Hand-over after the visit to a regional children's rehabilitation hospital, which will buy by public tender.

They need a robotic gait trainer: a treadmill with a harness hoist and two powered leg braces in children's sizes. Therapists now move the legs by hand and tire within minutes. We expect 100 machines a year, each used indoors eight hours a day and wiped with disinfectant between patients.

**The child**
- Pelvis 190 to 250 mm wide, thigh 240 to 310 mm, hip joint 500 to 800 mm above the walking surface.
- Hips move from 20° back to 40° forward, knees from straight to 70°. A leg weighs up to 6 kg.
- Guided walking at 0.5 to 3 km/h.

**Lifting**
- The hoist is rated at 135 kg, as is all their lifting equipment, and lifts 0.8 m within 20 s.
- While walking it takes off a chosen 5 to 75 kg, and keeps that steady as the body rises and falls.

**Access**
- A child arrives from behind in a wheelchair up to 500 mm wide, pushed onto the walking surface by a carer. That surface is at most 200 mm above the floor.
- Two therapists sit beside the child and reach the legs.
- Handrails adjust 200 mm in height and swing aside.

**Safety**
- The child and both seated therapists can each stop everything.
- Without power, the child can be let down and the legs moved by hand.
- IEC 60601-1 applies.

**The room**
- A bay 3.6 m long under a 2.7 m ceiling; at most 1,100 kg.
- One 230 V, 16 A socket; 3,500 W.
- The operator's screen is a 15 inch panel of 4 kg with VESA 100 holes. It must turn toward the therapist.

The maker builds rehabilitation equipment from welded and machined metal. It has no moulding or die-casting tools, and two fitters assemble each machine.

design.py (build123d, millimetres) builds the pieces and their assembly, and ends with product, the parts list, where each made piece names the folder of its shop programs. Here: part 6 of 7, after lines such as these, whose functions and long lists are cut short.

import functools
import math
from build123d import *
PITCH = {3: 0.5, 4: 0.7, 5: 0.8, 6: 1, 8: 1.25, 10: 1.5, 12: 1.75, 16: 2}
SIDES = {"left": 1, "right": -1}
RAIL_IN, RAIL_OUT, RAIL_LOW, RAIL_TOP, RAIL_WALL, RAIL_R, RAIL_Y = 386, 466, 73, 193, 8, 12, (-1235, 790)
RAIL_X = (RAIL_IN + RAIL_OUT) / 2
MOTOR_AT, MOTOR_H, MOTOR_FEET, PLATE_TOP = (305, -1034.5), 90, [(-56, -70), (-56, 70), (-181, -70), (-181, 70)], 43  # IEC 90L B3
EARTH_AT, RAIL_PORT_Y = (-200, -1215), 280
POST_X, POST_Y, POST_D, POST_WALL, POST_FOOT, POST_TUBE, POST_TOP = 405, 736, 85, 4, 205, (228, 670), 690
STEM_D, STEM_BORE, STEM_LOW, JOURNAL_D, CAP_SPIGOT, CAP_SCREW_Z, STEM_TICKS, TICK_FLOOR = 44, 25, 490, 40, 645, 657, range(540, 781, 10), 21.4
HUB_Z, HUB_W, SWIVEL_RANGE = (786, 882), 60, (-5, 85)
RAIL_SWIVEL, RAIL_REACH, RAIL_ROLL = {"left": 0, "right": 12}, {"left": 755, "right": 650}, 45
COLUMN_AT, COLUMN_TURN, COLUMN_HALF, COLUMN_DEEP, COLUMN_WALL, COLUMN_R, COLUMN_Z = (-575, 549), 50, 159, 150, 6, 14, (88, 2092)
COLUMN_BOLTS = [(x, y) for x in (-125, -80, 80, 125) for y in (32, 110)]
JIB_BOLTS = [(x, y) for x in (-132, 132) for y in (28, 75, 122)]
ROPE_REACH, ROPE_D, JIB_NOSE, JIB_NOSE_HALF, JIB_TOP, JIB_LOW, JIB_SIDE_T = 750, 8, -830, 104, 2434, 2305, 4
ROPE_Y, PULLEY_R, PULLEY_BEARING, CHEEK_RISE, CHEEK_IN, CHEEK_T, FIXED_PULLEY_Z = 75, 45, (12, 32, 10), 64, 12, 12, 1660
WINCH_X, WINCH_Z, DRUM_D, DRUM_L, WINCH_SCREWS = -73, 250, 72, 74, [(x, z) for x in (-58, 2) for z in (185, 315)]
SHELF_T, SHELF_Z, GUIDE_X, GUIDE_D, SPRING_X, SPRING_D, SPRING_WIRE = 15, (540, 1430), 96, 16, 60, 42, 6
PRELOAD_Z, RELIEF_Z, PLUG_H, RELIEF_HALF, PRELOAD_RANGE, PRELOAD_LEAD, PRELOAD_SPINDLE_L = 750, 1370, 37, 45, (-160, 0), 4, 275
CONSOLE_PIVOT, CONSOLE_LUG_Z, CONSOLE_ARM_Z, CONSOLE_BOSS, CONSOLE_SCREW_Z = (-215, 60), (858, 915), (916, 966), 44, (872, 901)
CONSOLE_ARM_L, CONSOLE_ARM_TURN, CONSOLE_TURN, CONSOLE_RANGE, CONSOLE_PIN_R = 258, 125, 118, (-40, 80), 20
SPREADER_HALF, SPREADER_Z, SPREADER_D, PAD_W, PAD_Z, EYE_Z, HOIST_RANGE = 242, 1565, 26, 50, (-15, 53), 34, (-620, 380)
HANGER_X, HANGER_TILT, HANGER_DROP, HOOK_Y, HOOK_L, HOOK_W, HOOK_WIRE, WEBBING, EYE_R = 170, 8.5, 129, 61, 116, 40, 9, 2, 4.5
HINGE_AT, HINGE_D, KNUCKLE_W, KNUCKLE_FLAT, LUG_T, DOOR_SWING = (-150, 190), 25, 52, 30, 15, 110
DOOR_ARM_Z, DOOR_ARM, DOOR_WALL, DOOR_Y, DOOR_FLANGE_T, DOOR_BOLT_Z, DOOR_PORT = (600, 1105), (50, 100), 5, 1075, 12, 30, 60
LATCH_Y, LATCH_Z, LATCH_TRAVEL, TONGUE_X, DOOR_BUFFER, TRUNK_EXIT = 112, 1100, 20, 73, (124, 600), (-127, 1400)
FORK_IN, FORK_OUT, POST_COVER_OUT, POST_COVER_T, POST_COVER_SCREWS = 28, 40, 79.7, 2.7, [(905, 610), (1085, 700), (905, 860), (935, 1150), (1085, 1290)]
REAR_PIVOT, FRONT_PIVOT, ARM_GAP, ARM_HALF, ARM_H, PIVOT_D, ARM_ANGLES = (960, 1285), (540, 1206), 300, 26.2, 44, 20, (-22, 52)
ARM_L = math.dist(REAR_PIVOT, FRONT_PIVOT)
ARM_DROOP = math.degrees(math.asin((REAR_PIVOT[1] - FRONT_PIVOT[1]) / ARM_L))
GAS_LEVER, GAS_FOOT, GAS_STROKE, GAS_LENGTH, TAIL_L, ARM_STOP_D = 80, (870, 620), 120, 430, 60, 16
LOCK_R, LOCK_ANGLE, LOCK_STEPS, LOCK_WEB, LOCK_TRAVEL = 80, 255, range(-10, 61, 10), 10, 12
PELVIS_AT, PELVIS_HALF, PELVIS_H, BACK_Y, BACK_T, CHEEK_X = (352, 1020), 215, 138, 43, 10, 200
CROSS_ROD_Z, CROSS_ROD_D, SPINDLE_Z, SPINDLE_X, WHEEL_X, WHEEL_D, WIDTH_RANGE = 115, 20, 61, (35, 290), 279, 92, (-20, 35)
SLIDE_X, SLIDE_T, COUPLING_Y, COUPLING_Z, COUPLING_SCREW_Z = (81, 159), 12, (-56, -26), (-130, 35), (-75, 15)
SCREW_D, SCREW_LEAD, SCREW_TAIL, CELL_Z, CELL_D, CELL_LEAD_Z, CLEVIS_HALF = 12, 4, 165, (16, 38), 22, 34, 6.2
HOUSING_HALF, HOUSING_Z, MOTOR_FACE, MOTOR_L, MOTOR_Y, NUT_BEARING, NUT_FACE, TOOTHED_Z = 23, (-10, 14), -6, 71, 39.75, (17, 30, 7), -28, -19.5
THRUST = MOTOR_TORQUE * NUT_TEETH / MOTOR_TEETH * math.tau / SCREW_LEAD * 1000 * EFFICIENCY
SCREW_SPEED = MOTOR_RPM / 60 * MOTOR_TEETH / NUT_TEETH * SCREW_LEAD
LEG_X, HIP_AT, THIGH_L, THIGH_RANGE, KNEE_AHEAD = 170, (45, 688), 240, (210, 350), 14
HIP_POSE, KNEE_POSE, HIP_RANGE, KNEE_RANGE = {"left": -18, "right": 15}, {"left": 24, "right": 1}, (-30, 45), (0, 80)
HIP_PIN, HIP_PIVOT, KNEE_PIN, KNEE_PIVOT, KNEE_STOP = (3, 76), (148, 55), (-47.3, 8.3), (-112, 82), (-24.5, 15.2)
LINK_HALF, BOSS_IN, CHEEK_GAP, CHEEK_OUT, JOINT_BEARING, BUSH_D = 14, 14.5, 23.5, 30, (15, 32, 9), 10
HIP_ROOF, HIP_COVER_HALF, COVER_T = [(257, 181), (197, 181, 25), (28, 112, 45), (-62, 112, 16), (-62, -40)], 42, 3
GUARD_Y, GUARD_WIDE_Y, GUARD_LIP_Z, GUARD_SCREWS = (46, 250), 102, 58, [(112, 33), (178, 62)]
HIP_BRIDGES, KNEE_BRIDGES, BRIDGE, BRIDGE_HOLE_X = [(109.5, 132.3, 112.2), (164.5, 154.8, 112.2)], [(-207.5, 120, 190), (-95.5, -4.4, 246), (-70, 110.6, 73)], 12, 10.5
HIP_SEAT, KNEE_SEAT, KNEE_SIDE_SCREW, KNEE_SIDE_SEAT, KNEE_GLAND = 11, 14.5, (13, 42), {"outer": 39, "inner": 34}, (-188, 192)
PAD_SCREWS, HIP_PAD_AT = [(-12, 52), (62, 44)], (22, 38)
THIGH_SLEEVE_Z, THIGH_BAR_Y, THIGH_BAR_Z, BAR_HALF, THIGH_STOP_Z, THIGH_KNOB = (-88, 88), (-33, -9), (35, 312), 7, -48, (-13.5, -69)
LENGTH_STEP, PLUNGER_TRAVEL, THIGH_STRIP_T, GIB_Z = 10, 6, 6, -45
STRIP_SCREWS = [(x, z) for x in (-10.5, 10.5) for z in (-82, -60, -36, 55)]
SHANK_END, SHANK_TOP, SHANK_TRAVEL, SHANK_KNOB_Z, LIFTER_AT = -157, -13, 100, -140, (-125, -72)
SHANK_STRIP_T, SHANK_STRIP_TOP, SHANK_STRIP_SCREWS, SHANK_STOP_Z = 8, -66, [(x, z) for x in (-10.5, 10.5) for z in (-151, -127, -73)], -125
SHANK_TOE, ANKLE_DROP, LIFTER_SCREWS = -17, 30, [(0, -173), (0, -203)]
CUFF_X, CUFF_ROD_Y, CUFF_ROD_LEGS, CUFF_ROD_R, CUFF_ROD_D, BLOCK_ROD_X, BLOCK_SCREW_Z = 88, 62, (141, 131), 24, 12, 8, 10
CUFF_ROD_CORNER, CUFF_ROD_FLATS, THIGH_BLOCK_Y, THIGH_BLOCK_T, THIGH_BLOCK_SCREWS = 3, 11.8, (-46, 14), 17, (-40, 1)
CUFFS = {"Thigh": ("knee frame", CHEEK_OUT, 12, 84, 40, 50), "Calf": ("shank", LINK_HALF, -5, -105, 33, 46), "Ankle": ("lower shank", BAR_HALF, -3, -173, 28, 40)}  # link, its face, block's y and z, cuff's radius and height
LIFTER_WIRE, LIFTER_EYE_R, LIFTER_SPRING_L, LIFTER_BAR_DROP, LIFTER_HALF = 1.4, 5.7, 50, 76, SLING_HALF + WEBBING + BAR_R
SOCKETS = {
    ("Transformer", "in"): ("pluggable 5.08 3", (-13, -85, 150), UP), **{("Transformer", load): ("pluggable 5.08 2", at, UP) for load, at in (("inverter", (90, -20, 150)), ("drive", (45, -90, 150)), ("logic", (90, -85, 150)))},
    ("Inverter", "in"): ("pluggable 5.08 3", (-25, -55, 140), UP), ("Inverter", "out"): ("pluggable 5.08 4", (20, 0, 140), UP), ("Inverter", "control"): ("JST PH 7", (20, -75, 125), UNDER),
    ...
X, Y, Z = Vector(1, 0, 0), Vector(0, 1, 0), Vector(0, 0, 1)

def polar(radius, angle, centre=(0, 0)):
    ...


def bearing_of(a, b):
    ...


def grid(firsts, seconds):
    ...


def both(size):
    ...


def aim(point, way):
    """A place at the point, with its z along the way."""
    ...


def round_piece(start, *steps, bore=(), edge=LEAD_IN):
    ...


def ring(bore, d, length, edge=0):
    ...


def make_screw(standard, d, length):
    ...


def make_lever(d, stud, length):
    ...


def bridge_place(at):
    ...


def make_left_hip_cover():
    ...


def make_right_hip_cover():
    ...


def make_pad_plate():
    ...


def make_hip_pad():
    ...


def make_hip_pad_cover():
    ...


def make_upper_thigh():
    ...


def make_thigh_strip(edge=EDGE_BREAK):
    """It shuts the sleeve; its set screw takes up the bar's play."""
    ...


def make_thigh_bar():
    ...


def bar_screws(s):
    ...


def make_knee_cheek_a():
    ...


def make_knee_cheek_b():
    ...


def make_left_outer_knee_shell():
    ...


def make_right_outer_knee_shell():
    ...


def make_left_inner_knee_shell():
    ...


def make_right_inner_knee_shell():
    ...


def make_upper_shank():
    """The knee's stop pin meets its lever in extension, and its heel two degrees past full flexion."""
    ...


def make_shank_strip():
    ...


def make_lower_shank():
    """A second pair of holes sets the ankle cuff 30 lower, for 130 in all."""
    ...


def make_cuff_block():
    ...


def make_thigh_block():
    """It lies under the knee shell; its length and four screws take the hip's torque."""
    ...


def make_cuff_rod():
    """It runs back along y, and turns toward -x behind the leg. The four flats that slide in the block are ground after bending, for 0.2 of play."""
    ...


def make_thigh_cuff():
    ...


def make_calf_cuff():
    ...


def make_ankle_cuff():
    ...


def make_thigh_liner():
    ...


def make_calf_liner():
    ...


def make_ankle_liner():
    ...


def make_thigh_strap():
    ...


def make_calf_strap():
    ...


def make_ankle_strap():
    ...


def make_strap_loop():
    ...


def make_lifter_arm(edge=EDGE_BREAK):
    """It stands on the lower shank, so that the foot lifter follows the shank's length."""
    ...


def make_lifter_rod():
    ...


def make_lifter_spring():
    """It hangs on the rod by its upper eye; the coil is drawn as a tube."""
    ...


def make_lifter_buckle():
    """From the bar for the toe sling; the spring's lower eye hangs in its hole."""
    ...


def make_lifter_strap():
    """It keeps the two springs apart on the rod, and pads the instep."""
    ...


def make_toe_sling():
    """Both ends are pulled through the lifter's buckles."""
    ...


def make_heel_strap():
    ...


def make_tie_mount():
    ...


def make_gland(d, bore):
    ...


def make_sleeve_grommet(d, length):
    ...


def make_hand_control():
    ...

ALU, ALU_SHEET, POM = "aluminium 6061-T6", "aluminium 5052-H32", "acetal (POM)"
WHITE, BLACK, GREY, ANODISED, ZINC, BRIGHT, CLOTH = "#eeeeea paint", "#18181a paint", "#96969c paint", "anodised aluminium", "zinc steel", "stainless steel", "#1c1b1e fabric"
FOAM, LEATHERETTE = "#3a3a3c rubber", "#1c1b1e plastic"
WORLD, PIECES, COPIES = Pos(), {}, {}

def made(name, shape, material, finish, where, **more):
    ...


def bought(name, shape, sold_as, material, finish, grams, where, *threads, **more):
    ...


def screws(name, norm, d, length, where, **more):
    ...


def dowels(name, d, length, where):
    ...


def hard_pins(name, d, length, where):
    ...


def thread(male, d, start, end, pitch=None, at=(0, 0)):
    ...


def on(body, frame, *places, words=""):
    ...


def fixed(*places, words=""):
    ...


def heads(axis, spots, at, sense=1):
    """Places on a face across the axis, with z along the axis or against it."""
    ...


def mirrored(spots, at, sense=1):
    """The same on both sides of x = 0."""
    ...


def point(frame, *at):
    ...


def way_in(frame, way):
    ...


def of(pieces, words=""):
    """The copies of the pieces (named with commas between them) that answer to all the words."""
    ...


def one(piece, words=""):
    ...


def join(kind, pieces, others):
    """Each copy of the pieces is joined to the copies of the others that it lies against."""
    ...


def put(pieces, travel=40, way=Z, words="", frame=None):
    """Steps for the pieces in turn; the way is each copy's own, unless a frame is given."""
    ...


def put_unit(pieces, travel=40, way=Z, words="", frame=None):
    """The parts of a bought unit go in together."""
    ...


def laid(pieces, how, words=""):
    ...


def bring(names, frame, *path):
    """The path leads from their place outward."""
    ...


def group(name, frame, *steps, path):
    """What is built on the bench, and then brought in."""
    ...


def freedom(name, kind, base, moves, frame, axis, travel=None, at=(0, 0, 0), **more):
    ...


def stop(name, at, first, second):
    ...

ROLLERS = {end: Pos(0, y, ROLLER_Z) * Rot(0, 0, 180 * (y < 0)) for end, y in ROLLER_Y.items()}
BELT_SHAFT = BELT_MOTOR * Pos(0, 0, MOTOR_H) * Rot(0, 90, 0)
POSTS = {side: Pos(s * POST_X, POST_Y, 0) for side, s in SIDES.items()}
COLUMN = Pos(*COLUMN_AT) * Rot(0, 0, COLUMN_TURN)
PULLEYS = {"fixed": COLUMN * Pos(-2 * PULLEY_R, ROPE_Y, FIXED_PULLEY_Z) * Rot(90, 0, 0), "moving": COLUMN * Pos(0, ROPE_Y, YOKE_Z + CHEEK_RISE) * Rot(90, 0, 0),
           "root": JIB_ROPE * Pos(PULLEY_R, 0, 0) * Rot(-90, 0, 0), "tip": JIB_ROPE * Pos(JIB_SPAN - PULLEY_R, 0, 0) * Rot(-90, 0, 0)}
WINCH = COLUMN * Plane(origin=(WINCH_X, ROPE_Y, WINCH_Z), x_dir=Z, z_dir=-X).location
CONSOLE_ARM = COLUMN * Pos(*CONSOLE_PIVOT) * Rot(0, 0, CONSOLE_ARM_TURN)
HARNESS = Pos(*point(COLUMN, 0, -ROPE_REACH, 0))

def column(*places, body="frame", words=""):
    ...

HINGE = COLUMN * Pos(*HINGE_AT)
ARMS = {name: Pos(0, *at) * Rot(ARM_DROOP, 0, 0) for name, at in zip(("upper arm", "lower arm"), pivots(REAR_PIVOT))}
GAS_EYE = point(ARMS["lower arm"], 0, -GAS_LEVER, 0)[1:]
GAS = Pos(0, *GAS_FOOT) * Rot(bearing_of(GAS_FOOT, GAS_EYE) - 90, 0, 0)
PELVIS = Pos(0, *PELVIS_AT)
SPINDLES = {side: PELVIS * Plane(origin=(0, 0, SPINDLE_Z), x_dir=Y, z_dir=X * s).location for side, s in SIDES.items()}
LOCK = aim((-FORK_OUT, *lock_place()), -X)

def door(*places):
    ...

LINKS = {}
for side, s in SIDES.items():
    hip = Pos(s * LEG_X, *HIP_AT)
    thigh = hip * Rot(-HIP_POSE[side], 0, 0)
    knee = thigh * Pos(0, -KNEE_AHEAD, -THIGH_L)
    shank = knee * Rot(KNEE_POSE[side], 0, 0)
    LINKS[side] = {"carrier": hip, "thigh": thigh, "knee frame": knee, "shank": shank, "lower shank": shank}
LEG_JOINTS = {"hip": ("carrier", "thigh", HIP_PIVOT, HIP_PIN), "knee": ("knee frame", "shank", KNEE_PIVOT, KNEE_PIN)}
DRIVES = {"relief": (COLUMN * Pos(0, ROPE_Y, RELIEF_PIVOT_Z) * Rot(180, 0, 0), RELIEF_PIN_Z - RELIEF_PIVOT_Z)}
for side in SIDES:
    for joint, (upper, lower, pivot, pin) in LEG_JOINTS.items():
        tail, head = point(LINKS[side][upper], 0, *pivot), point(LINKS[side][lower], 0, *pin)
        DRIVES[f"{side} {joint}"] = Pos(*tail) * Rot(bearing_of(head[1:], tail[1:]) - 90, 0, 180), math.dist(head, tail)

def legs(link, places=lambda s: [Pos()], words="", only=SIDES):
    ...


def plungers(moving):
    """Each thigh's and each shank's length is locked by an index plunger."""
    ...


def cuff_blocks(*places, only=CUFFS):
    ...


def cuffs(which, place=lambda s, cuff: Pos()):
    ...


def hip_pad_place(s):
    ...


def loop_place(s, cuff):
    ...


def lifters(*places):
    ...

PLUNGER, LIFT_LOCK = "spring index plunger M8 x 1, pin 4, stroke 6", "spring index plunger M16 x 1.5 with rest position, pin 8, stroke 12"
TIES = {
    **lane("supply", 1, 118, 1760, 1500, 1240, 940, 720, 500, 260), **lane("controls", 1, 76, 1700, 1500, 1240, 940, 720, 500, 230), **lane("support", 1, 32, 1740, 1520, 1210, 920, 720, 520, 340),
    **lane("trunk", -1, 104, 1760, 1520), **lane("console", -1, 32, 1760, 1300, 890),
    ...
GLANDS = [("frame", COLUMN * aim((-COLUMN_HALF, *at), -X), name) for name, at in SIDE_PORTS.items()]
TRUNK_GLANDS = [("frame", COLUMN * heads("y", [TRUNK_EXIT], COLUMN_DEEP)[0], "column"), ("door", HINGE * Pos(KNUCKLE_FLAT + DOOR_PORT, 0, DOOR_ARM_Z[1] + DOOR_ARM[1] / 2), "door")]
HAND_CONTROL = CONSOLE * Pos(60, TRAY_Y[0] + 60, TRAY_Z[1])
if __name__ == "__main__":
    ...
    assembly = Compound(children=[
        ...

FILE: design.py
        *screws("Guard screw", "ISO7380", 4, 8, legs("carrier", lambda s: mirrored(GUARD_SCREWS, CHEEK_OUT + COVER_T)), finish=ZINC),  # Guard screw
        *made("Left hip cover", make_left_hip_cover(), "PA12", WHITE, legs("carrier", only=["left"])),  # Left hip cover
        *made("Right hip cover", make_right_hip_cover(), "PA12", WHITE, legs("carrier", only=["right"])),  # Right hip cover
        *screws("Cover screw", "ISO7380", 5, 16, legs("carrier", lambda s: [bridge_place(at) * Pos(0, 0, HIP_SEAT) for at in HIP_BRIDGES]) + legs("knee frame", lambda s: [bridge_place(at) * Pos(x, 0, KNEE_SEAT) for at in KNEE_BRIDGES for x in both(BRIDGE_HOLE_X)]), finish=ZINC),  # Cover screw
        *made("Pad plate", make_pad_plate(), "ABS", "#eeeeea plastic", legs("carrier", lambda s: [Pos(-s * (CHEEK_OUT + 5), 0, 0)])),  # Pad plate
        *screws("Pad screw", "ISO7380", 5, 16, legs("carrier", lambda s: heads("x", PAD_SCREWS, -s * (CHEEK_OUT + 10), -s))),  # Pad screw
        *made("Hip pad", make_hip_pad(), "foam", FOAM, legs("carrier", hip_pad_place)),  # Hip pad
        *made("Hip pad cover", make_hip_pad_cover(), "fabric", LEATHERETTE, legs("carrier", hip_pad_place)),  # Hip pad cover
        *made("Upper thigh", make_upper_thigh(), "aluminium 7075-T6", ANODISED, legs("thigh")),  # Upper thigh
        *made("Thigh strip", make_thigh_strip(), "aluminium 7075-T6", ANODISED, legs("thigh")),  # Thigh strip
        *screws("Strip screw", "ISO7380", 4, 16, legs("thigh", lambda s: heads("y", STRIP_SCREWS, THIGH_BAR_Y[0] - THIGH_STRIP_T, -1)) + legs("shank", lambda s: heads("y", SHANK_STRIP_SCREWS, LINK_HALF + SHANK_STRIP_T)), finish=ZINC),  # Strip screw
        *bought("Gib screw", make_screw("ISO4026", 6, 6), "set screw M6 x 6 with acetal tip", "steel", "blackened steel", 0.8, legs("thigh", lambda s: heads("y", [(0, GIB_Z)], THIGH_BAR_Y[0] + 0.05 - 6, -1)), thread(True, 6, 0, -6)),  # Gib screw
        *dowels("Thigh stop pin", 5, 10, legs("thigh", lambda s: heads("x", [(sum(THIGH_BAR_Y) / 2, THIGH_STOP_Z)], LINK_HALF - 10))),  # Thigh stop pin
        *bought("Plunger body", round_piece(-6.6, (8, 0), (11.5, 16), bore=[(4.05, 0), (6.5, 2 + PLUNGER_TRAVEL), (4.05, 16)], edge=0), PLUNGER, "steel", ZINC, 11, plungers(False), thread(True, 8, 0, -6.6, 1)),  # Plunger body
        *bought("Plunger pin", round_piece(-12, (4, 0), (6.3, 2), (4, 16), (10, 24), (22, 33), edge=0.5), PLUNGER, "steel", "blackened steel", 9, plungers(True)),  # Plunger pin
        *made("Thigh bar", make_thigh_bar(), "aluminium 7075-T6", ANODISED, legs("knee frame")),  # Thigh bar
        *made("Knee cheek A", make_knee_cheek_a(), ALU, ANODISED, legs("knee frame")),  # Knee cheek A
        *made("Knee cheek B", make_knee_cheek_b(), ALU, ANODISED, legs("knee frame")),  # Knee cheek B

        *screws("Bar screw", "ISO4762", 6, 25, legs("knee frame", lambda s: [place for hand in both(1) for place in heads("x", bar_screws(hand), hand * 19, hand)])),  # Bar screw
        *hard_pins("Knee stop", 8, 2 * CHEEK_OUT, legs("knee frame", lambda s: heads("x", [KNEE_STOP], -s * CHEEK_OUT, s))),  # Knee stop
        *bought("Knee grommet", round_piece(-3, (15, 2), (18, 4), bore=[(10, 4)]), "clamping bush for a 15 mm hole and 10 mm conduit", "rubber", "black rubber", 1, legs("knee frame", lambda s: [Pos(0, *KNEE_GLAND)])),  # Knee grommet
        *made("Left outer knee shell", make_left_outer_knee_shell(), "PA12", WHITE, legs("knee frame", only=["left"])),  # Left outer knee shell
        *made("Left inner knee shell", make_left_inner_knee_shell(), "PA12", WHITE, legs("knee frame", only=["left"])),  # Left inner knee shell
        *made("Right outer knee shell", make_right_outer_knee_shell(), "PA12", WHITE, legs("knee frame", only=["right"])),  # Right outer knee shell
        *made("Right inner knee shell", make_right_inner_knee_shell(), "PA12", WHITE, legs("knee frame", only=["right"])),  # Right inner knee shell
        *screws("Shell screw", "ISO7380", 5, 16, legs("knee frame", lambda s: heads("x", [KNEE_SIDE_SCREW], s * KNEE_SIDE_SEAT["outer"], s) + heads("x", [KNEE_SIDE_SCREW], -s * KNEE_SIDE_SEAT["inner"], -s)), finish=ZINC),  # Shell screw
        # Shanks, cuffs and foot lifters
        *made("Upper shank", make_upper_shank(), "aluminium 7075-T6", ANODISED, legs("shank")),  # Upper shank
        *made("Lower shank", make_lower_shank(), "aluminium 7075-T6", ANODISED, legs("lower shank")),  # Lower shank
        *screws("Lifter screw", "ISO7380", 5, 20, legs("lower shank", lambda s: heads("y", LIFTER_SCREWS, SHANK_TOE - 10, -1)), finish=ZINC),  # Lifter screw
        *made("Shank strip", make_shank_strip(), ALU, ANODISED, legs("shank")),  # Shank strip
        *dowels("Shank stop pin", 5, 18, legs("shank", lambda s: heads("y", [(0, SHANK_STOP_Z)], 18 - LINK_HALF, -1))),  # Shank stop pin
        *made("Thigh block", make_thigh_block(), ALU, ANODISED, cuff_blocks(Pos(), only=["Thigh"])),  # Thigh block
        *made("Cuff block", make_cuff_block(), ALU, ANODISED, cuff_blocks(Pos(), only=["Calf", "Ankle"])),  # Cuff block
        *screws("Block screw", "ISO4762", 4, 20, cuff_blocks(*heads("x", grid(THIGH_BLOCK_SCREWS, both(BLOCK_SCREW_Z)), 13.5), only=["Thigh"]) + cuff_blocks(*heads("x", grid([0], both(BLOCK_SCREW_Z)), 14), only=["Calf", "Ankle"])),  # Block screw
        *bought("Cuff lever", make_lever(6, 12, 45), "clamping lever M6 x 12, lever 45 mm", "zinc", BLACK, 36, cuff_blocks(Pos(BLOCK_ROD_X + CUFF_ROD_FLATS / 2 + 12, 0, 0) * Rot(0, 90, -90)), thread(True, 6, 0, -12)),  # Cuff lever
        *made("Cuff rod", make_cuff_rod(), "alloy steel 42CrMo4", "chrome", cuffs("Thigh Calf Ankle", lambda s, cuff: Pos(s * (CUFF_X + CUFFS[cuff][1] + BLOCK_ROD_X), 0, 0) * Rot(0, 90 - 90 * s, 0))),  # Cuff rod
        *made("Thigh cuff", make_thigh_cuff(), "PA12", "black plastic", cuffs("Thigh")),  # Thigh cuff
        *made("Calf cuff", make_calf_cuff(), "PA12", "black plastic", cuffs("Calf")),  # Calf cuff
        *made("Ankle cuff", make_ankle_cuff(), "PA12", "black plastic", cuffs("Ankle")),  # Ankle cuff
        *bought("Cuff insert", ring(6, 8, 8), "knurled threaded insert M6 x 8", "brass", "brass", 1.6, cuffs("Thigh Calf Ankle", lambda s, cuff: aim((0, CUFF_ROD_Y + 7, 0), Y)), thread(False, 6, 0, 8)),  # Cuff insert
        *screws("Cuff set screw", "ISO4026", 6, 10, cuffs("Thigh Calf Ankle", lambda s, cuff: aim((0, CUFF_ROD_Y + CUFF_ROD_D / 2 + 10, 0), Y))),  # Cuff set screw
        *made("Thigh liner", make_thigh_liner(), "foam", CLOTH, cuffs("Thigh")),  # Thigh liner
        *made("Calf liner", make_calf_liner(), "foam", CLOTH, cuffs("Calf")),  # Calf liner
        *made("Ankle liner", make_ankle_liner(), "foam", CLOTH, cuffs("Ankle")),  # Ankle liner
        *made("Thigh strap", make_thigh_strap(), "fabric", CLOTH, cuffs("Thigh")),  # Thigh strap
        *made("Calf strap", make_calf_strap(), "fabric", CLOTH, cuffs("Calf")),  # Calf strap
        *made("Ankle strap", make_ankle_strap(), "fabric", CLOTH, cuffs("Ankle")),  # Ankle strap
        *bought("Strap loop", make_strap_loop(), "strap loop for 36 mm webbing, with tab", "steel", "chrome", 9, cuffs("Thigh Calf Ankle", loop_place)),  # Strap loop
        *screws("Loop screw", "ISO7380", 4, 8, cuffs("Thigh Calf Ankle", lambda s, cuff: loop_place(s, cuff) * Pos(0, 0, 3)), finish=ZINC),  # Loop screw
        *bought("Loop nut", round_piece(-0.8, (9, 0), (5.2, 3.2), bore=[(4, 3.2)], edge=0), "flanged sleeve nut M4 x 4", "steel", ZINC, 0.6, cuffs("Thigh Calf Ankle", lambda s, cuff: loop_place(s, cuff) * Pos(0, 0, -WEBBING - 3.3)), thread(False, 4, -0.8, 3.2)),  # Loop nut
        *made("Lifter arm", make_lifter_arm(), ALU, ANODISED, legs("lower shank")),  # Lifter arm
        *made("Lifter rod", make_lifter_rod(), "alloy steel 42CrMo4", "chrome", legs("lower shank", lambda s: heads("x", [LIFTER_AT], 0, -s))),  # Lifter rod
        *bought("Lifter spring", make_lifter_spring(), "tension spring 1.4 x 12.8 x 60 with crossed eyes, 0.9 N/mm, initial tension 8 N", "spring steel", "blackened steel", 13, lifters(Pos())),  # Lifter spring
        *bought("Lifter buckle", make_lifter_buckle(), "ladder lock clip with eye for 25 mm webbing", "acetal (POM)", "black plastic", 3, lifters(Pos(0, 0, -LIFTER_BAR_DROP) * Rot(0, 0, 90))),  # Lifter buckle
        *made("Lifter strap", make_lifter_strap(), "fabric", CLOTH, legs("lower shank", lambda s: [Pos(-s * CUFF_X, *LIFTER_AT)])),  # Lifter strap
        *made("Toe sling", make_toe_sling(), "fabric", CLOTH, legs("lower shank", lambda s: [Pos(-s * CUFF_X, LIFTER_AT[0], 0)])),  # Toe sling
        *made("Heel strap", make_heel_strap(), "fabric", CLOTH, legs("lower shank", lambda s: [Pos(-s * CUFF_X, 0, 0)])),  # Heel strap
        # Cable holds and the hand control
        *bought("Tie mount", make_tie_mount(), "adhesive cable tie mount 19 x 19", "PA6", "white plastic", 0.8, [(body, place, f"{body} on_{host.split()[-1].lower()}") for body, place, host, *_ in TIES.values()]),  # Tie mount
        *bought("Small gland", make_gland(16, 7.4), "strain relief gland M16 x 1.5, drawn up on 7 mm", "PA6", "grey plastic", 7, GLANDS, thread(True, 16, 0, -8, 1.5)),  # Small gland
        *bought("Trunk gland", make_gland(25, 14), "strain relief gland M25 x 1.5 with split insert, drawn up on 14 mm", "PA6", "grey plastic", 11, TRUNK_GLANDS, thread(True, 25, 0, -8, 1.5)),  # Trunk gland
        *bought("Rail grommet", make_sleeve_grommet(25, 10), "sleeve grommet for a 25 mm hole, cut to 10", "rubber", "black rubber", 3, fixed(aim((-RAIL_X, RAIL_PORT_Y, RAIL_LOW), -Z))),  # Rail grommet
        *bought("Door grommet", make_sleeve_grommet(25, 26), "sleeve grommet for a 25 mm hole, cut to 26", "rubber", "black rubber", 6, door(aim((-FORK_IN, DOOR_Y, DOOR_ARM_Z[1]), X))),  # Door grommet
        *bought("Foot grommet", make_sleeve_grommet(44, 37), "sleeve grommet for a 44 mm hole, cut to 37", "rubber", "black rubber", 14, column(Pos(40, 60, COLUMN_Z[0]))),  # Foot grommet
        *bought("Hand control", make_hand_control(), "hand control 24 V with six buttons", "ABS", "grey plastic", 140, on("console", HAND_CONTROL)),  # Hand control
    ])

    CHEEKS = "Hip cheek A, Hip cheek B, Knee cheek A, Knee cheek B"
    joins = [
        *join("weld", "Side rail", "Cross bar, Front bar, Rear bar, Rail cap, Deck ledge, Axle block, Post plate, Outrigger"), *join("weld", "Motor plate, Outrigger, Inlet bracket, Nose pan", "Cross bar, Front bar, Rear bar"), *join("weld", "Bay wall, Jack lug", "Motor plate"),
        *join("weld", "Board edge", "Left side board, Right side board"), *join("weld", "Hood rib", "Hood top, Hood skirt"), *join("glue", "Deck slider", "Deck"),
        *join("weld", "Roller hub, Roller pulley", "Roller"), *join("press", "Roller bearing outer", "Roller hub"),
        *join("snap", "Mains inlet", "Inlet bracket"), *join("weld", "Hood top", "Hood skirt, Belt guard"), *join("weld", "Earth tab", "Hood skirt"),
        *join("weld", "Ramp plate, Ramp lug", "Ramp cheek"), *join("glue", "Ramp mat, Ramp strip", "Ramp plate"),
        *join("weld", "Post tube", "Post collar"), *join("press", "Post dowel", "Post plate"), *join("press", "Rail hub, Upper wedge", "Post stem"), *join("press", "Wedge pin", "Upper wedge"), *join("weld", "Rail sleeve", "Rail hub, Sleeve boss"), *join("glue", "Rail fairing", "Rail hub"),
        *join("rests", "Height collar", "Post cap"),  # it swivels with the stem, and is set anew for each height
        *join("press", "Rail plug", "Handrail"), *join("clamp", "Stop box", "Handrail"),
        *join("weld", "Column foot, Column head, Column tie, Stop lug, Hinge lug", "Column"), *join("weld", "Jib band", "Jib base, Front jib side, Rear jib side"),
        *join("weld", "Jib roof, Jib belly", "Front jib side, Rear jib side"), *join("weld", "Pulley cheek", "Pulley yoke"),
        *join("weld", "Lower shelf, Upper shelf, Latch guide, Pulley stud", "Carrier"), *join("press", "Guide bush", "Preload plate, Relief plate"),
        *join("press", "Collar pin", "Guide rod"), *join("press", "Rope keeper", "Carrier"), *join("press", "Pulley bearing outer", "Rope pulley"),
        *join("weld", "Tray wall, Screen stand", "Tray top"), *join("weld", "Spreader eye, Strap keeper", "Spreader tube"), *join("weld", "Rope thimble", "Spreader eye"), *join("glue", "Spreader pad", "Spreader tube, Pad end, Spreader cover"),
        *join("sew", "Cover end", "Spreader cover"), *join("sew", "Hanger sleeve", "Hanger strap"), *join("sew", "Riser loop", "Riser"), *join("sew", "Vest, Chest belt, Pelvic belt, Buckle tab", "Harness strap"),
        *[[*pair, "sew"] for pair in zip(of("Groin strap"), of("Harness strap")[::2])], *join("sew", "Buckle, Belt loop", "Chest belt, Buckle tab"), *[[*pair, "clamp"] for pair in zip(of("Buckle")[2:], of("Groin strap"))],
        *join("glue", "Seat cover", "Seat pad"), *join("glue", "Pelvis cushion cover", "Pelvis cushion"), *join("glue", "Back cushion cover", "Back cushion"), *join("glue", "Hip pad cover", "Hip pad"),
        *join("snap", "Hinge circlip, Pivot circlip, Pulley circlip, Gas pin circlip, Roller circlip", "Hinge shaft, Pivot pin, Pulley axle, Gas foot pin, Roller axle"), *join("weld", "Door knuckle, Short door arm, Door tongue", "Long door arm"), *join("weld", "Door flange", "Short door arm"),
        *join("press", "Door stop pin", "Long door arm, Door stop sleeve"), *join("press", "Hinge bush", "Door knuckle"), *join("weld", "Back post spine, Back post apron, Bolt sleeve", "Back post plate"), *join("press", "Arm stop", "Back post plate"),
        *join("press", "Arm bush", "Upper arm, Lower arm"), *join("press", "Slide tube, Spindle nut", "Slide plate"),
        *join("press", "Slide bush", "Slide tube"), *join("press", "Mast plug", "Mast"), *join("crimp", "Rivet nut", "Mast"), *join("press", "Coupling pin", "Leg hanger"), *join("press", "Spindle bush", "Pelvis cheek"),
        *join("glue", "Screen glass", "Touch screen"), *join("press", "Wheel pin", "Width spindle"),
        *join("press", "Trunnion", "Nut housing"), *join("press", "Rod end bush", "Rod end"),
        *join("press", "Lever pin, Joint axle, Thigh stop pin, Shank stop pin", "Upper thigh, Upper shank, Relief clevis"), *join("press", "Joint bearing outer, Trunnion bush, Hip stop, Knee stop", CHEEKS),
        *join("press", "Joint bearing inner", "Joint axle"),
        *join("press", "Potentiometer shaft", "Drive pin"),  # its slotted end springs onto the pin, so that it turns without play
        *join("tie", "Hanger strap", "Spreader tube, Snap hook"), *join("tie", "Riser loop, Harness strap", "Snap hook, Strap adjuster"), *join("tie", "Lifter strap", "Lifter rod"),  # stitched loops that hang on them
        *join("clamp", "Strap adjuster", "Riser"), *join("clamp", "Pelvis clip", "Pelvis strap"), *join("clamp", "Lifter buckle", "Toe sling"),
        *join("glue", "Seat pad", "Seat plate, Hood top"), *join("glue", "Pelvis cushion, Back cushion", "Back board"), *join("glue", "Hip pad", "Pad plate"),  # on hook-and-loop tape, over the screws
        *[row for cuff in CUFFS for row in join("glue", f"{cuff} liner, {cuff} strap", f"{cuff} cuff")],  # hook-and-loop tape; the strap opens for the leg
        *join("press", "Cuff insert", "Thigh cuff, Calf cuff, Ankle cuff"),  # set in hot, so that the plastic fills its knurl
        *join("press", "Lifter rod", "Lifter arm"), *join("linked", "Lifter spring", "Lifter rod, Lifter buckle"), *join("sew", "Toe sling", "Heel strap"),
        *join("rests", "Hand control", "Tray top"), *join("press", "Rail grommet", "Side rail"), *join("press", "Foot grommet", "Column foot"), *join("press", "Door grommet", "Back post plate"),
        *join("glue", "Knee grommet", "Left outer knee shell, Right outer knee shell"),  # tacked in for fitting; both shells shut round it
        *[[copy, one(*host), "glue"] for copy, (_, _, *host) in zip(of("Tie mount"), TIES.values())],
    ]

    LIFT_RANGE = [angle + ARM_DROOP for angle in ARM_ANGLES]
    STEM_RANGE = POST_TOP - HUB_Z[0], CAP_SPIGOT - STEM_LOW
    ROPE_PER_DEGREE = round(math.pi * (DRUM_D + ROPE_D) / 360, 4)
    WINCH_RANGE = [int(end / ROPE_PER_DEGREE) for end in HOIST_RANGE]
    HARNESS_UP = {"winch": WINCH_RANGE[0]}
    LIFT_FREE = {**HARNESS_UP, "lift lock": LOCK_TRAVEL}
    LEGS_UP = {**LIFT_FREE, "lift": 30}
    # For the door the lift stands at its top hole and the drives fold both legs back: at every length and width they then pass over the left post and its rail, which stays as it is set.
    PARKED = {**LIFT_FREE, "lift": LOCK_STEPS[-1], **{f"{side} hip": HIP_RANGE[0] - HIP_POSE[side] for side in SIDES}, **{f"{side} knee": KNEE_RANGE[1] - KNEE_POSE[side] for side in SIDES}}
    joints = [
        freedom("belt", "hinge", "frame", "front roller", ROLLERS["front"], X), freedom("rear roller", "hinge", "frame", "rear roller", ROLLERS["rear"], -X),
        freedom("belt motor", "hinge", "frame", "belt rotor", BELT_SHAFT, -Z),
        freedom("hoist", "cord", "frame", "spreader", HARNESS, -Z, HOIST_RANGE, (0, 0, JIB_LOW - 6)), freedom("winch", "hinge", "frame", "drum", WINCH, Z, WINCH_RANGE),
        freedom("relief", "slide", "frame", "relief", COLUMN, Z, (-RELIEF_HALF, RELIEF_HALF), (GUIDE_X, ROPE_Y, RELIEF_Z)),
        freedom("preload", "slide", "frame", "preload", COLUMN, Z, PRELOAD_RANGE, (GUIDE_X, ROPE_Y, PRELOAD_Z)), freedom("preload spindle", "hinge", "frame", "preload spindle", COLUMN, Z, at=(0, ROPE_Y, SHELF_Z[0])),
        *[freedom(f"{name} pulley", "hinge", "relief" if name == "moving" else "frame", f"{name} pulley", frame, Z) for name, frame in PULLEYS.items()],
        freedom("console", "hinge", "frame", "console", CONSOLE_ARM, Z, CONSOLE_RANGE, (0, 0, CONSOLE_ARM_Z[0]), holds_by=["Friction washer-1", "Console arm-1"]),
        freedom("latch", "slide", "frame", "latch", COLUMN, -X, (0, LATCH_TRAVEL), (-COLUMN_HALF, LATCH_Y, LATCH_Z), holds_by=["Latch housing-1", "Latch bolt-1"]),
        freedom("door", "hinge", "frame", "door", HINGE, Z, (0, DOOR_SWING), (0, 0, DOOR_ARM_Z[1]), after={"latch": LATCH_TRAVEL, **PARKED}, holds_by=["Latch bolt-1", "Door tongue-1"]),
        freedom("lift lock", "slide", "door", "lift lock", LOCK, Z, (0, LOCK_TRAVEL), holds_by=["Lock body-1", "Lock pin-1"]),
        freedom("lift", "hinge", "door", "lower arm", ARMS["lower arm"], -X, LIFT_RANGE, after={**LIFT_FREE, **{f"{side} hip": HIP_RANGE[1] - HIP_POSE[side] for side in SIDES}}, holds_by=["Lock pin-1", "Lock quadrant-1"]),
        freedom("upper arm", "hinge", "door", "upper arm", ARMS["upper arm"], -X), freedom("pelvis", "hinge", "lower arm", "pelvis", ARMS["lower arm"], X, at=(0, -ARM_L, 0)),
        freedom("gas spring swing", "hinge", "door", "gas rod", GAS, X), freedom("gas spring", "slide", "gas rod", "gas tube", GAS, Z, [GAS_LENGTH - math.dist(GAS_FOOT, GAS_EYE) - by for by in (GAS_STROKE, 0)]),
    ]
    stops = [
        stop("relief", -RELIEF_HALF, "Relief plate-1", "Stop collar-3"), stop("relief", RELIEF_HALF, "Relief plate-1", "Upper shelf-1"),
        stop("preload", PRELOAD_RANGE[0], "Preload plate-1", "Stop collar-1"), stop("preload", PRELOAD_RANGE[1], "Preload plate-1", "Stop collar-2"),
        *[stop("console", end, "Console arm-1", "Console pin-1") for end in CONSOLE_RANGE], stop("door", 0, "Long door arm-1", "Door buffer-1"), stop("door", DOOR_SWING, "Door stop sleeve-1", "Stop lug-1"),
        *[stop("lift lock", end, "Lock pin-1", "Lock body-1") for end in (0, LOCK_TRAVEL)], *[stop("latch", end, "Latch bolt-1", "Latch housing-1") for end in (0, LATCH_TRAVEL)],
        *[stop("lift", end, "Lower arm-1", pin) for end, pin in zip(LIFT_RANGE, of("Arm stop"))],
    ]
    loops = [{"between": ["upper arm", "pelvis"], "at": [0, *FRONT_PIVOT], "axis": [1, 0, 0]}, {"between": ["gas tube", "lower arm"], "at": [0, *GAS_EYE], "axis": [1, 0, 0]}]
    couples = [
        {"follows": "rear roller", "drive": "belt", "between": ["Roller-2", "Roller-1"], "belt": "Running belt-1"},
        {"follows": "belt motor", "drive": "belt", "between": ["Belt motor pulley-1", "Roller pulley-1"], "belt": "Ribbed belt-1"},
        {"follows": "hoist", "drive": "winch", "ratio": ROPE_PER_DEGREE, "drum": "Winch drum-1"},
        {"follows": "preload spindle", "drive": "preload", "ratio": -360 / PRELOAD_LEAD, "between": ["Preload spindle-1", "Preload nut-1"], "unit": True},
    ]
    driven = [
        {"joint": "belt", "by": ["Belt motor-1", "Belt motor shaft-1"], "rated": 28, "peak": 42, "speed": 1030, "brake": False},  # the inverter's limit of 3 km/h
        {"joint": "winch", "by": ["Winch-1", "Winch shaft-1"], "rated": 70, "peak": 110, "speed": 72, "brake": True},
        {"joint": "preload", "by": ["Preload gear-1", "Preload gear shaft-1"], "rated": 1900, "peak": 3000, "speed": 10, "brake": True},
        {"joint": "relief", "by": of("Drive motor, Drive rotor", "relief"), "rated": round(THRUST), "peak": round(4 * THRUST), "speed": round(SCREW_SPEED), "brake": False},
    ]
    for side, s in SIDES.items():
        link, sleeves = LINKS[side], (f"{side} thigh", f"{side} shank")
        swivel, thigh, width = [end - RAIL_SWIVEL[side] for end in SWIVEL_RANGE], [end - THIGH_L for end in THIGH_RANGE], f"{side} width"
        if side == "right":
            swivel[1] = 15  # the column ends its swing
        joints += [
            freedom(f"{side} rail", "turn-slide", "frame", f"{side} handrail", POSTS[side], Z, None, (0, 0, POST_TOP), range={"slide": list(STEM_RANGE), "turn": sorted(s * end for end in swivel)},
                    holds_by=of("Lower wedge, Post tube", side)),
            *[freedom(f"{name} plunger", "slide", name, f"{name} plunger", COPIES[one("Plunger body", name)]["place"], Z, (0, PLUNGER_TRAVEL), holds_by=of("Plunger body, Plunger pin", name)) for name in sleeves],
            freedom(f"{side} crank", "hinge", "pelvis", f"{side} spindle", SPINDLES[side], -Z, at=(0, 0, CHEEK_X)),
            freedom(width, "slide", "pelvis", f"{side} carrier", PELVIS, X * s, WIDTH_RANGE, (s * SLIDE_X[0], 0, CROSS_ROD_Z)),
            freedom(f"{side} hip", "hinge", f"{side} carrier", f"{side} thigh", link["carrier"], -X, [end - HIP_POSE[side] for end in HIP_RANGE]),
            freedom(f"{side} thigh length", "slide", f"{side} thigh", f"{side} knee frame", link["thigh"], -Z, thigh, after={**LEGS_UP, f"{side} thigh plunger": PLUNGER_TRAVEL}, holds_by=[one("Plunger pin", sleeves[0]), one("Thigh bar", side)]),
            freedom(f"{side} knee", "hinge", f"{side} knee frame", f"{side} shank", link["knee frame"], X, [end - KNEE_POSE[side] for end in KNEE_RANGE]),
            freedom(f"{side} shank length", "slide", f"{side} shank", f"{side} lower shank", link["shank"], -Z, (0, SHANK_TRAVEL), after={**LEGS_UP, f"{side} shank plunger": PLUNGER_TRAVEL}, holds_by=[one("Plunger pin", sleeves[1]), one("Lower shank", side)]),
        ]
        stops += [
            stop(f"{side} rail.slide", STEM_RANGE[0], *of("Rail hub, Height collar", side)), stop(f"{side} rail.slide", STEM_RANGE[1], *of("Upper wedge, Post cap", side)),
            *[stop(f"{name} plunger", end, *of("Plunger pin, Plunger body", name)) for name in sleeves for end in (0, PLUNGER_TRAVEL)],
            stop(width, WIDTH_RANGE[0], of("Slide plate", side)[0], "Rod block-1"), stop(width, WIDTH_RANGE[1], of("Slide plate", side)[1], of("Pelvis cheek")[s < 0]),
            *[stop(f"{side} thigh length", end, *of("Thigh bar, Thigh stop pin", side)) for end in thigh],
            *[stop(f"{side} shank length", end, *of("Lower shank, Shank stop pin", side)) for end in (0, SHANK_TRAVEL)],
        ]
        couples.append({"follows": width, "drive": f"{side} crank", "ratio": PITCH[16] / 360, "between": of("Spindle nut, Width spindle", side)})
        for name, (upper, lower, pivot, pin) in LEG_JOINTS.items():
            axis, frame = f"{side} {name}", DRIVES[f"{side} {name}"][0]
            joints += [freedom(f"{axis} swing", "hinge", f"{side} {upper}", f"{axis} drive", frame, X), freedom(f"{axis} screw", "slide", f"{axis} drive", f"{axis} screw", frame, -Z)]
            loops.append({"between": [f"{axis} screw", f"{side} {lower}"], "at": point(link[lower], 0, *pin), "axis": [1, 0, 0]})
            # The ratings hold at the mean lever. The hip's is 34 to 52 N m over its range, the knee's 21 to 33
            turns = [-angle for angle in range(*HIP_RANGE)] if name == "hip" else range(*KNEE_RANGE)
            spots = [polar(math.hypot(*pin), bearing_of((0, 0), pin) + turn) for turn in turns]
            lever = sum(abs(y * pivot[1] - z * pivot[0]) / math.dist((y, z), pivot) for y, z in spots) / len(spots)
            driven.append({"joint": axis, "by": of("Drive motor, Drive rotor", axis), "rated": int(THRUST * lever / 1000), "peak": int(4 * THRUST * lever / 1000), "speed": int(math.degrees(SCREW_SPEED / lever)), "brake": False})
    for name, (frame, _) in DRIVES.items():
        base, slide = ("frame", "relief") if name == "relief" else (f"{name} drive", f"{name} screw")
        joints += [freedom(f"{name} nut", "hinge", base, f"{name} nut", frame, Z), freedom(f"{name} rotor", "hinge", base, f"{name} rotor", frame, Z, at=(0, MOTOR_Y, 0))]
        couples += [{"follows": f"{name} nut", "drive": slide, "ratio": 360 / SCREW_LEAD, "between": of("Ball nut, Ball screw", name), "unit": True},
                    {"follows": f"{name} rotor", "drive": f"{name} nut", "between": of("Motor pulley, Nut pulley", name), "belt": one("Toothed belt", name)}]

    def drive_steps(name):
        fit, unit = functools.partial(put, words=name), functools.partial(put_unit, words=name)
        return group(f"{name} drive", DRIVES[name][0], fit("Nut housing, Trunnion"), unit("Nut bearing outer, Nut bearing inner"), fit("Nut sleeve, Nut pulley", way=-Z), fit("Lock nut, Guide tube"),
                     unit("Drive motor, Drive rotor", 90), fit("Motor screw"), fit("Motor pulley", way=-Z), fit("Pulley set screw"), laid("Toothed belt", "wound", name), unit("Ball nut, Ball screw", 140, -Z),
                     fit("Force transducer, Rod end", way=-Z), fit("Rod end bush"), path=[Z * 40]) + fit("Lever pin")

    def joint_steps(name, link, between):
        """The lower link and its drive are laid into one cheek, and the other closes over them."""
        fit, unit, cheek = functools.partial(put, words=name), functools.partial(put_unit, words=name), name.split()[1].title() + " cheek"
        hands = ("outer", "inner")[::SIDES[name.split()[0]]]
        bearings = [put_unit("Joint bearing outer, Joint bearing inner", 30, -Z, f"{name} {hand}") + put("Trunnion bush", 30, -Z, f"{name} {hand}") for hand in hands]
        side = name.split()[0]
        return (put(f"{cheek} B", words=side) + bearings[1] + group(f"{name} lever", WORLD, put(link, words=side), group(f"{name} axle", WORLD, fit("Joint axle, Drive pin"), path=[X * 50]), fit("Joint shim"), drive_steps(name), path=[X * 60])
                + put(between, 60, X, side, WORLD) + fit("Bridge", 60, X) + group(f"{name} cheek", WORLD, put(f"{cheek} A", words=side), bearings[0], path=[X * 40])
                + fit("Bridge screw") + unit("Potentiometer, Potentiometer shaft") + fit("Potentiometer screw"))

    def mount_steps(side, cuff):
        return put("Thigh block, Cuff block", way=X, words=f"{side} {cuff}") + put("Block screw", words=f"{side} {cuff}")

    def cuff_steps(side, cuff):
        fit = functools.partial(put, words=f"{side} {cuff}")
        return group(
            f"{side} {cuff.lower()} cuff", LINKS[side][CUFFS[cuff][0]], fit("Cuff rod"), fit(f"{cuff} cuff", 140, X * -SIDES[side]), fit("Cuff insert, Cuff set screw"), fit("Loop nut", 12, -Z), fit(f"{cuff} liner", 70),
            laid(f"{cuff} strap", "wound", side), fit("Strap loop, Loop screw"), path=[Y * 200]) + fit("Cuff lever")

    def leg_steps(side):
        fit, link, hand = functools.partial(put, words=side), LINKS[side], side.title()
        knee = group(f"{side} lower leg", link["knee frame"], joint_steps(f"{side} knee", "Upper shank", "Thigh bar"), fit("Bar screw"), fit("Knee stop", 70),
                     fit("Shank stop pin"), fit("Lower shank", 60, Y), fit("Shank strip", way=Y), put("Strip screw", words=f"{side} shank"), put_unit("Plunger body, Plunger pin", words=f"{side} shank"),
                     fit("Lifter arm", way=-Y), fit("Lifter rod, Lifter screw", 50), *[mount_steps(side, cuff) for cuff in CUFFS], fit(f"{hand} outer knee shell", 60, X * SIDES[side]), fit("Knee grommet", way=X * -SIDES[side]),
                     cuff_steps(side, "Calf"), cuff_steps(side, "Ankle"), fit("Lifter buckle", way=-Z), laid("Lifter spring", "opened", side), laid("Lifter strap, Toe sling, Heel strap", "tied", side), path=[Z * -200])
        return group(f"{side} leg", WORLD, joint_steps(f"{side} hip", "Upper thigh", "Leg hanger"), fit("Hanger screw, Coupling pin"), fit("Hip stop", 70), fit("Thigh strip", way=-Y), put("Strip screw", words=f"{side} thigh"), fit("Tie mount"),
                     knee, fit("Thigh stop pin, Gib screw"), put_unit("Plunger body, Plunger pin", words=f"{side} thigh"), path=[Y * -40, X * SIDES[side] * 400]) + fit("Leg bolt", 70) + fit("Hanger lever")

    def cover_steps(side):
        """The covers go on over the loom."""
        fit, out = functools.partial(put, words=side), X * SIDES[side]
        return (bring(of(f"{side.title()} inner knee shell"), WORLD, out * -45, Z * 100 - Y * 400) + fit("Hip guard", 80, -Z) + fit("Guard screw", 20) + put(f"{side.title()} hip cover", 200, Z - Y) + fit("Pad plate", way=-out) + fit("Pad screw, Hip pad, Hip pad cover")
                + [step for name in of("Cover screw", side) for step in bring([name], COPIES[name]["place"], Z * 30, out * 150)]
                + [step for name, s in zip(of("Shell screw", side), both(SIDES[side])) for step in bring([name], WORLD, X * 35 * s, Y * -400)] + cuff_steps(side, "Thigh"))

    def carrier_steps(side):
        fit, s, plates = functools.partial(put, words=side), SIDES[side], of("Slide plate", side)
        return group(f"{side} carrier", WORLD, [{"put": plates[:1]}], fit("Spindle nut, Slide tube, Slide bush"), [{"put": plates[1:], "from": [s, 0, 0], "travel": 30}], fit("Width spindle", 140),
                     fit(f"{side.title()} coupling", way=-Y), fit("Coupling screw"), path=[X * s * 200])

    def post_steps(side):
        fit = functools.partial(put, words=side)
        return fit("Post dowel") + group(f"{side} post", WORLD, fit("Post collar, Post tube"), path=[Z * 40]) + fit("Post screw", 500)

    def handrail_steps(side):
        fit = functools.partial(put, words=side)
        head = group(f"{side} rail head", WORLD, fit("Rail hub"), fit("Rail sleeve", way=-Y), fit("Sleeve boss", way=-Z), path=[Z * 110])
        return group(f"{side} handrail", WORLD, fit("Post stem"), fit("Upper wedge", way=-Z), fit("Wedge pin"), fit("Post cap, Height collar", 260), head, fit("Lower wedge", 150, -Z), fit("Draw rod", 560), fit("Hub washer, Draw nut"),
                     fit("Rail fairing", 340, -Y), fit("Handrail", 450, -Y), put_unit("Stop box, Stop button", 320, Y, side), fit("Rail plug, Rail knob"), path=[Z * 340]) + fit("Post cap screw, Height knob")

    def pulley_steps(name, *path):
        fit = functools.partial(put, words=name)
        return group(f"{name} pulley", PULLEYS[name], fit("Rope pulley"), put_unit("Pulley bearing outer, Pulley bearing inner", words=name), fit("Pulley spacer"), path=path)

    def block_steps(name, *path):
        fit = functools.partial(put, words=name)
        return group(f"{name} block", COLUMN, fit("Pulley yoke"), fit("Pulley cheek", way=Y), pulley_steps(name, Y * 140), fit("Pulley axle, Pulley circlip", 55), path=path)

    # Endless belts are slipped over their wheels before these are screwed down, and webbing is threaded and stitched
    # Threads in the drives, the legs and the pulley blocks, the set screws, the post screws and each draw rod's lower end get thread locker
    order = [
        # Base and treadmill
        *put("Cross bar, Front bar, Rear bar, Motor plate, Bay wall, Jack lug, Nose pan, Outrigger, Side rail", 60), *put("Rail cap", way=Y), *put("Deck ledge, Axle block, Post plate, Inlet bracket", 140, frame=WORLD), *put("Levelling foot", 60, -Z),
        *put("Rail grommet", 20), *put("Tie mount", words="on_outrigger"), *put("Tie mount", words="on_rail"), *put("Tie mount", words="on_bar"), *put("Deck buffer, Deck, Deck slider, Deck screw", 80),
        *[step for end in ROLLERS for step in group(f"{end} roller", WORLD, put("Roller, Roller pulley, Roller hub", words=end), put("Roller axle", 760, words=end), put_unit("Roller bearing outer, Roller bearing inner", 70, words=end), put("Roller circlip", 50, words=end), path=[Z * 140])],
        *put("Tension screw", 62), *group("belt motor", WORLD, put_unit("Belt motor, Belt motor shaft", frame=WORLD), put("Belt motor pulley"), put("Key screw", words="belt"), path=[Z * 200]), *[step for name, (_, y) in zip(of("Belt motor bolt"), MOTOR_FEET) for step in bring([name], WORLD, Z * 20.5, Y * y / 8, Y * y / 8 + Z * 12, Y * y / 25 + Z * 7.5, Y * y / 4 + Z * 8, Z * 250)],
        *laid("Ribbed belt", "wound"), *bring(of("Jack screw"), WORLD, Y * 25, Z * 300), *laid("Running belt", "wound"), *put("Inverter, Transformer, Drive supply, Logic supply, Earth bar, Mains unit screw, Earth lock washer, Earth screw", 180), *put("Mains inlet", 60, -Y),

        *[step for side in SIDES for step in group(f"{side} side board", WORLD, put(f"{side.title()} side board"), put("Board edge", way=-Z, words=side), path=[Z * 140])],
        *[step for side in SIDES for step in post_steps(side)],
        # Column, weight support and jib
        *group("column", WORLD, put("Column foot, Column, Column head"), put("Column tie", way=-Y), put("Stop lug, Hinge lug", way=Y), put("Tie mount", 130, words="on_column"), put("Tie mount", 200, words="on_foot"), put("Small gland, Cord guide, Door switch, Door switch nut"), put("Cord ring", words="column"), put("Trunk gland", words="column"), path=[Z * 150]), *[step for name, (x, _) in zip(of("Foot bolt"), COLUMN_BOLTS) for step in bring([name], COLUMN, Z * 200, X * -x / 2, Y * -200)],
        *bring(of("Foot grommet"), COLUMN, Z * 200, Y * -200), *put("Console lug", way=-X), *put("Console lug screw"),
        *group("weight support", WORLD, put("Carrier, Lower shelf, Upper shelf, Latch guide", way=-Y), put("Pulley stud"),
               group("spring plates", COLUMN, put("Relief clevis"), drive_steps("relief"), put("Relief plate"), put("Guide bush", words="relief"), put("Rope transducer"),
                     block_steps("moving", Z * 30), *[bring([name], COLUMN, X * way) for name, way in zip(of("Drive bracket"), both(20))], group("relief springs", COLUMN, put("Relief spring"), put("Spring plug", way=-Z), path=[Z * -40]), put("Plug screw", words="relief"),
                     group("preload plate", WORLD, put("Preload plate"), put("Guide bush", words="preload"), put_unit("Preload spindle, Preload nut", 420), put("Preload nut screw"), path=[Z * -30]),
                     put("Plug screw", words="preload"), put("Stop collar", way=-Y, frame=COLUMN), put("Guide rod", 900, -Z), put("Collar pin"), path=[Y * -160]),
               put("Guide rod screw, Bracket screw, Controller, Unit screw"), path=[Z * 2000]),
        *pulley_steps("fixed", Z * 15, X * 32, Z * 120), *put("Stud washer, Stud screw, Rope keeper", 170),
        *put("Carrier screw", 170), *group("winch", COLUMN, put_unit("Winch, Winch shaft"), put("Winch drum", 70), put("Key screw", 60, words="drum"), path=[X * 40, Z * 41, Y * -160]), *put("Winch screw"),
        *group("preload gear", COLUMN, put_unit("Preload gear, Preload gear shaft"), path=[Z * -70, Y * -140]), *put("Spindle washer, Spindle lock nut, Preload gear screw"),
        *group("jib", WORLD, put("Jib roof"), put("Front jib side", way=-X), put("Rear jib side", way=X), put("Jib belly", 60, -Z),
               *[bring([name], WORLD, Z * -80) for name in of("Jib band, Jib base")], block_steps("root", Z * -70, Y * 45, Z * -300), block_steps("tip", Z * -160), put("Block bolt"), put("Fairlead", way=-Z), put("Fairlead screw, Rope guide"), put("Cord ring", words="jib"), path=[Z * 40]),
        *[step for name, (x, _) in zip(of("Jib bolt"), JIB_BOLTS) for step in bring([name], COLUMN, Z * -260, X * -x / 2, Y * -200)],
        # Door, parallelogram and pelvis frame. The gas spring's foot pin slides in last, with the arms raised to their top stop.
        *put("Door buffer"),
        *[step for i in (1, 2) for step in group(f"door arm {i}", COLUMN, [{"put": [f"Long door arm-{i}"]}], *[[{"put": [name], "from": [0, 0, 1], "travel": 110}] for name in [f"Door knuckle-{i}", f"Short door arm-{i}", f"Door flange-{i}"] + of("Door tongue")[2 - i:]],
                                                 *[[{"put": [f"Hinge bush-{2 * i - (s > 0)}"], "from": [0, 0, s], "travel": 30}] for s in both(1)], path=[Y * 100])],
        *put("Hinge shaft", 660), *put("Hinge shim, Hinge circlip"), *put("Door stop pin, Door stop sleeve", 130), *put("Trunk gland", words="door"), *put_unit("Latch housing, Latch bolt", 260),
        *group("back post", WORLD, [{"put": ["Back post plate-2"]}], put("Back post spine, Back post apron, Bolt sleeve", 70, X, frame=WORLD), [{"put": ["Back post plate-1"], "from": [1, 0, 0], "travel": 30}], put("Tie mount", 25, words="door"),
               group("lower arm", WORLD, put("Lower arm"), put("Arm bush, Tie mount", words="lower"), put_unit("Gas spring, Gas spring rod", 50), put("Gas eye pin, Eye pin screw", 60), put("Eye spacer", way=-Z), path=[Z * 290, Y * -250]),
               group("upper arm", WORLD, put("Upper arm"), put("Arm bush, Arm stud", words="upper"), put("Lock quadrant", way=-X), put("Quadrant screw"), path=[Y * -180]), put("Pivot pin, Arm stop, Gas foot pin", 90, words="door"), put("Pivot shim, Pivot circlip, Gas pin shim, Gas pin circlip, Cover standoff", words="door"), put("Right post cover", 60, -X), put_unit("Lock body, Lock pin", 70), path=[X * 80]),
        *put("Door bolt", 110), *put("Door grommet", 27),
        *group("pelvis frame", WORLD, put("Pelvis plate, Fork plate", way=Y), put("Fork screw, Fork side screw, Tie mount", words="pelvis"), put("Mast", way=-Y), put("Mast plug, Rivet nut"),
               group("rod blocks", WORLD, put("Rod block, Board post, Depth knob", 50), path=[Y * -40]), put("Mast screw", 70), put("Cross rod", 280), *[carrier_steps(side) for side in SIDES],
               *[group(f"{side} pelvis cheek", WORLD, [{"put": [f"Pelvis cheek-{i}"]}, {"put": [f"Spindle bush-{i}"], "from": [s, 0, 0], "travel": 20}], path=[X * s * 100]) for i, (side, s) in enumerate(SIDES.items(), 1)],
               put("Pelvis cheek screw, Rod set screw, Ball knob"), put("Spindle collar, Crank wheel", 80), put("Wheel pin, Collar screw", 30, words="spindle"), put("Back board", way=-Y), put("Back board screw, Pelvis cushion, Back cushion, Pelvis cushion cover, Back cushion cover", 60),
               put("Head bar", 170), put("Head plate, Head plate screw, Head lever, Board standoff, Leg board, Board spacer"), path=[Y * -80]),
        *put("Pivot pin", 90, words="pelvis"), *put("Pivot shim, Pivot circlip", words="pelvis"), *put("Left post cover", 60, X), *[step for name in of("Post cover screw") for step in bring([name], COPIES[name]["place"], Z * 60)],
        # Legs, covers and fittings
        *[step for side in SIDES for step in leg_steps(side) + cover_steps(side)], *[step for side in SIDES for step in handrail_steps(side)],
        *put("Friction washer, Console pin"), *group("console", WORLD, put("Tray top"), *[[{"put": [name], "from": [0, 0, -1], "travel": 100}] for name in of("Tray wall")], put("Screen stand", frame=WORLD), put_unit("Touch screen, Screen glass"),
                                        put("Screen bolt", 12), put("Console spacer"), put("Console arm", 100, -X), put("Tray screw", 70), put("Tie mount", 20, words="console"), path=[Z * 40]), *put("Console pivot", 115), *put("Hand control", 80),
        *put("Board cover, Board cover screw"), *bring(of("Lower panel, Upper panel"), COLUMN, Y * -12, X * -400), *bring(of("Panel screw"), COLUMN, Y * -20, X * -400),
        *group("hood", WORLD, put("Hood skirt, Hood top"), put("Hood rib, Belt guard", 220, -Z), put("Earth tab", way=Y), put("Seat stop, Seat stop nut"), path=[Z * 220]), *put("Skin screw, Board knob, Seat post"), *put("Seat plate", frame=WORLD), *put("Seat screw, Seat pad, Seat cover", 120),
        *group("ramp", WORLD, put("Ramp plate, Ramp cheek, Ramp lug, Ramp mat, Ramp strip", 200), put("Nip guard", 200, -Z), put("Nip screw", 200), path=[Y * 300]), *put("Ramp screw"),
        *group("harness", WORLD, put("Spreader tube"), group("rope eye", WORLD, put("Rope thimble"), put("Spreader eye", way=X), path=[X * 260]), put("Strap keeper"), put("Snap hook", way=-Z), laid("Hanger strap, Hanger sleeve", "wound"),
               put("Spreader pad", 80), put("Pad end", way=X), put("Spreader cover", 80), put("Cover end", way=X), put("Strap adjuster"), laid("Riser loop, Riser", "tied"),
               laid("Harness strap, Vest, Pelvic belt", "tied"), put("Buckle", way=-Y), laid("Chest belt, Buckle tab, Groin strap", "tied"), path=[Y * -500]),
        *bring(of("Pelvis clip"), WORLD, Y * -25, Z * 400), *laid("Belt loop, Pelvis strap", "threaded"), *bring(of("Strap plate"), WORLD, Y * 5, Z * 450), *bring(of("Strap screw"), WORLD, Y * 20, Z * 450),
    ]

    FREE_LENGTHS = {
        "Mains": [115, 200, 170],
        "Frame earth": [90, 400],
        "Inverter mains": [125, 295],
        "Drive supply mains": [155, 185],
        "Logic supply mains": [370, 405],
        "Belt motor": [235],
        "Belt encoder": [245],
        "Supply": [185, 210, 210, 262, 262, 302, 222, 222, 242, 355, 1816, 225, 390, 600, 465, 155, 225, 715, 410, 230],
        "Weight support": [225, 240, 255, 275, 222, 313, 292, 202, 202, 182, 255, 355, 295, 170, 195, 280, 170],
        "Trunk": [185, 195, 250, 160, 275, 1190, 455, 275, 400, 190, 190],
        "Console": [205, 475, 425, 120, 230, 185, 280],
        "Stop": [280, 202, 262, 302, 222, 222, 272, 255, 160, 1300],
        "Hand control": [295, 202, 262, 302, 222, 222, 272, 255, 175, 1390],
        "Left leg": [150, 185, 105, 180, 140, 115, 108, 95, 385, 21, 60, 145, 127, 125],
        "Right leg": [190, 150, 105, 180, 140, 115, 108, 95, 385, 21, 60, 145, 127, 125],
    }

    # Rails: 230 V 15.5 A from the inlet (16 A fuses) to the 3600 VA isolating transformer, whose outlets give 14.9 A: inverter 8.6 A (1925 W at a power factor of 0.98; breaker 10 A), drive supply 5.8 A (8 A), logic supply 0.5 A (2 A).
    #   Inlet, frame, transformer, inverter and both supplies each have their own wire to the earth bar.
    #   48 V 25 A, 37 A for 5 s (drive supply) and 24 V 4 A (logic supply) go to the controller. All seven servo drives take 22 A at their ratings; with both motors of one leg at their peak, walking takes 34 A.
    #   Each leg board has an 8 A time-lag fuse behind its 9 A pin, and one of 4 A in each motor's lead (5 A pins, 6.7 A wire), which passes a step's peak and opens on a stall.
    #   12 V, 5 V and 3.3 V are made on each leg board.
    # Belt motor and its encoder: inverter, harnesses Belt motor and Belt encoder. Inverter's set and true speed (RS-485 with its ground) and both channels of safe torque off, each with its return: controller, harness Supply.
    # Winch motor, brake and end switches; preload motor and encoder; relief motor and encoder; both force transducers in the column: controller, harness Weight support.
    # Door switch: controller, harness Weight support. Belt and gait run only with the door latched; unlatched, the drives only hold the legs parked.
    # Hip and knee motors (3.2 A, 12 A peak), encoders, potentiometers and force transducers: their leg board, harnesses Left leg and Right leg. Leg boards: controller, harness Trunk.
    # Stop buttons on the right rail (harness Stop) and beside both seats (harness Supply): in series in both channels of the controller's stop relay, which cuts the 48 V of all seven servo drives and the inverter's torque.
    def plug(unit, name, words=""):
        copy, (kind, at, out) = one(unit, words), SOCKETS[unit, name]
        place = COPIES[copy]["place"]
        return {"on": copy, "by": kind, "at": point(place, *at), "out": way_in(place, out), "row": way_in(place, X if out[0] == 0 else Y), "keyed": "coding keys and labels"}

    def terminal(piece, by, at, out, row, words="", **more):
        copy = one(piece, words)
        place = COPIES[copy]["place"]
        return {"on": copy, "by": by, "at": point(place, *at), "out": way_in(place, out), "row": way_in(place, row), **more}
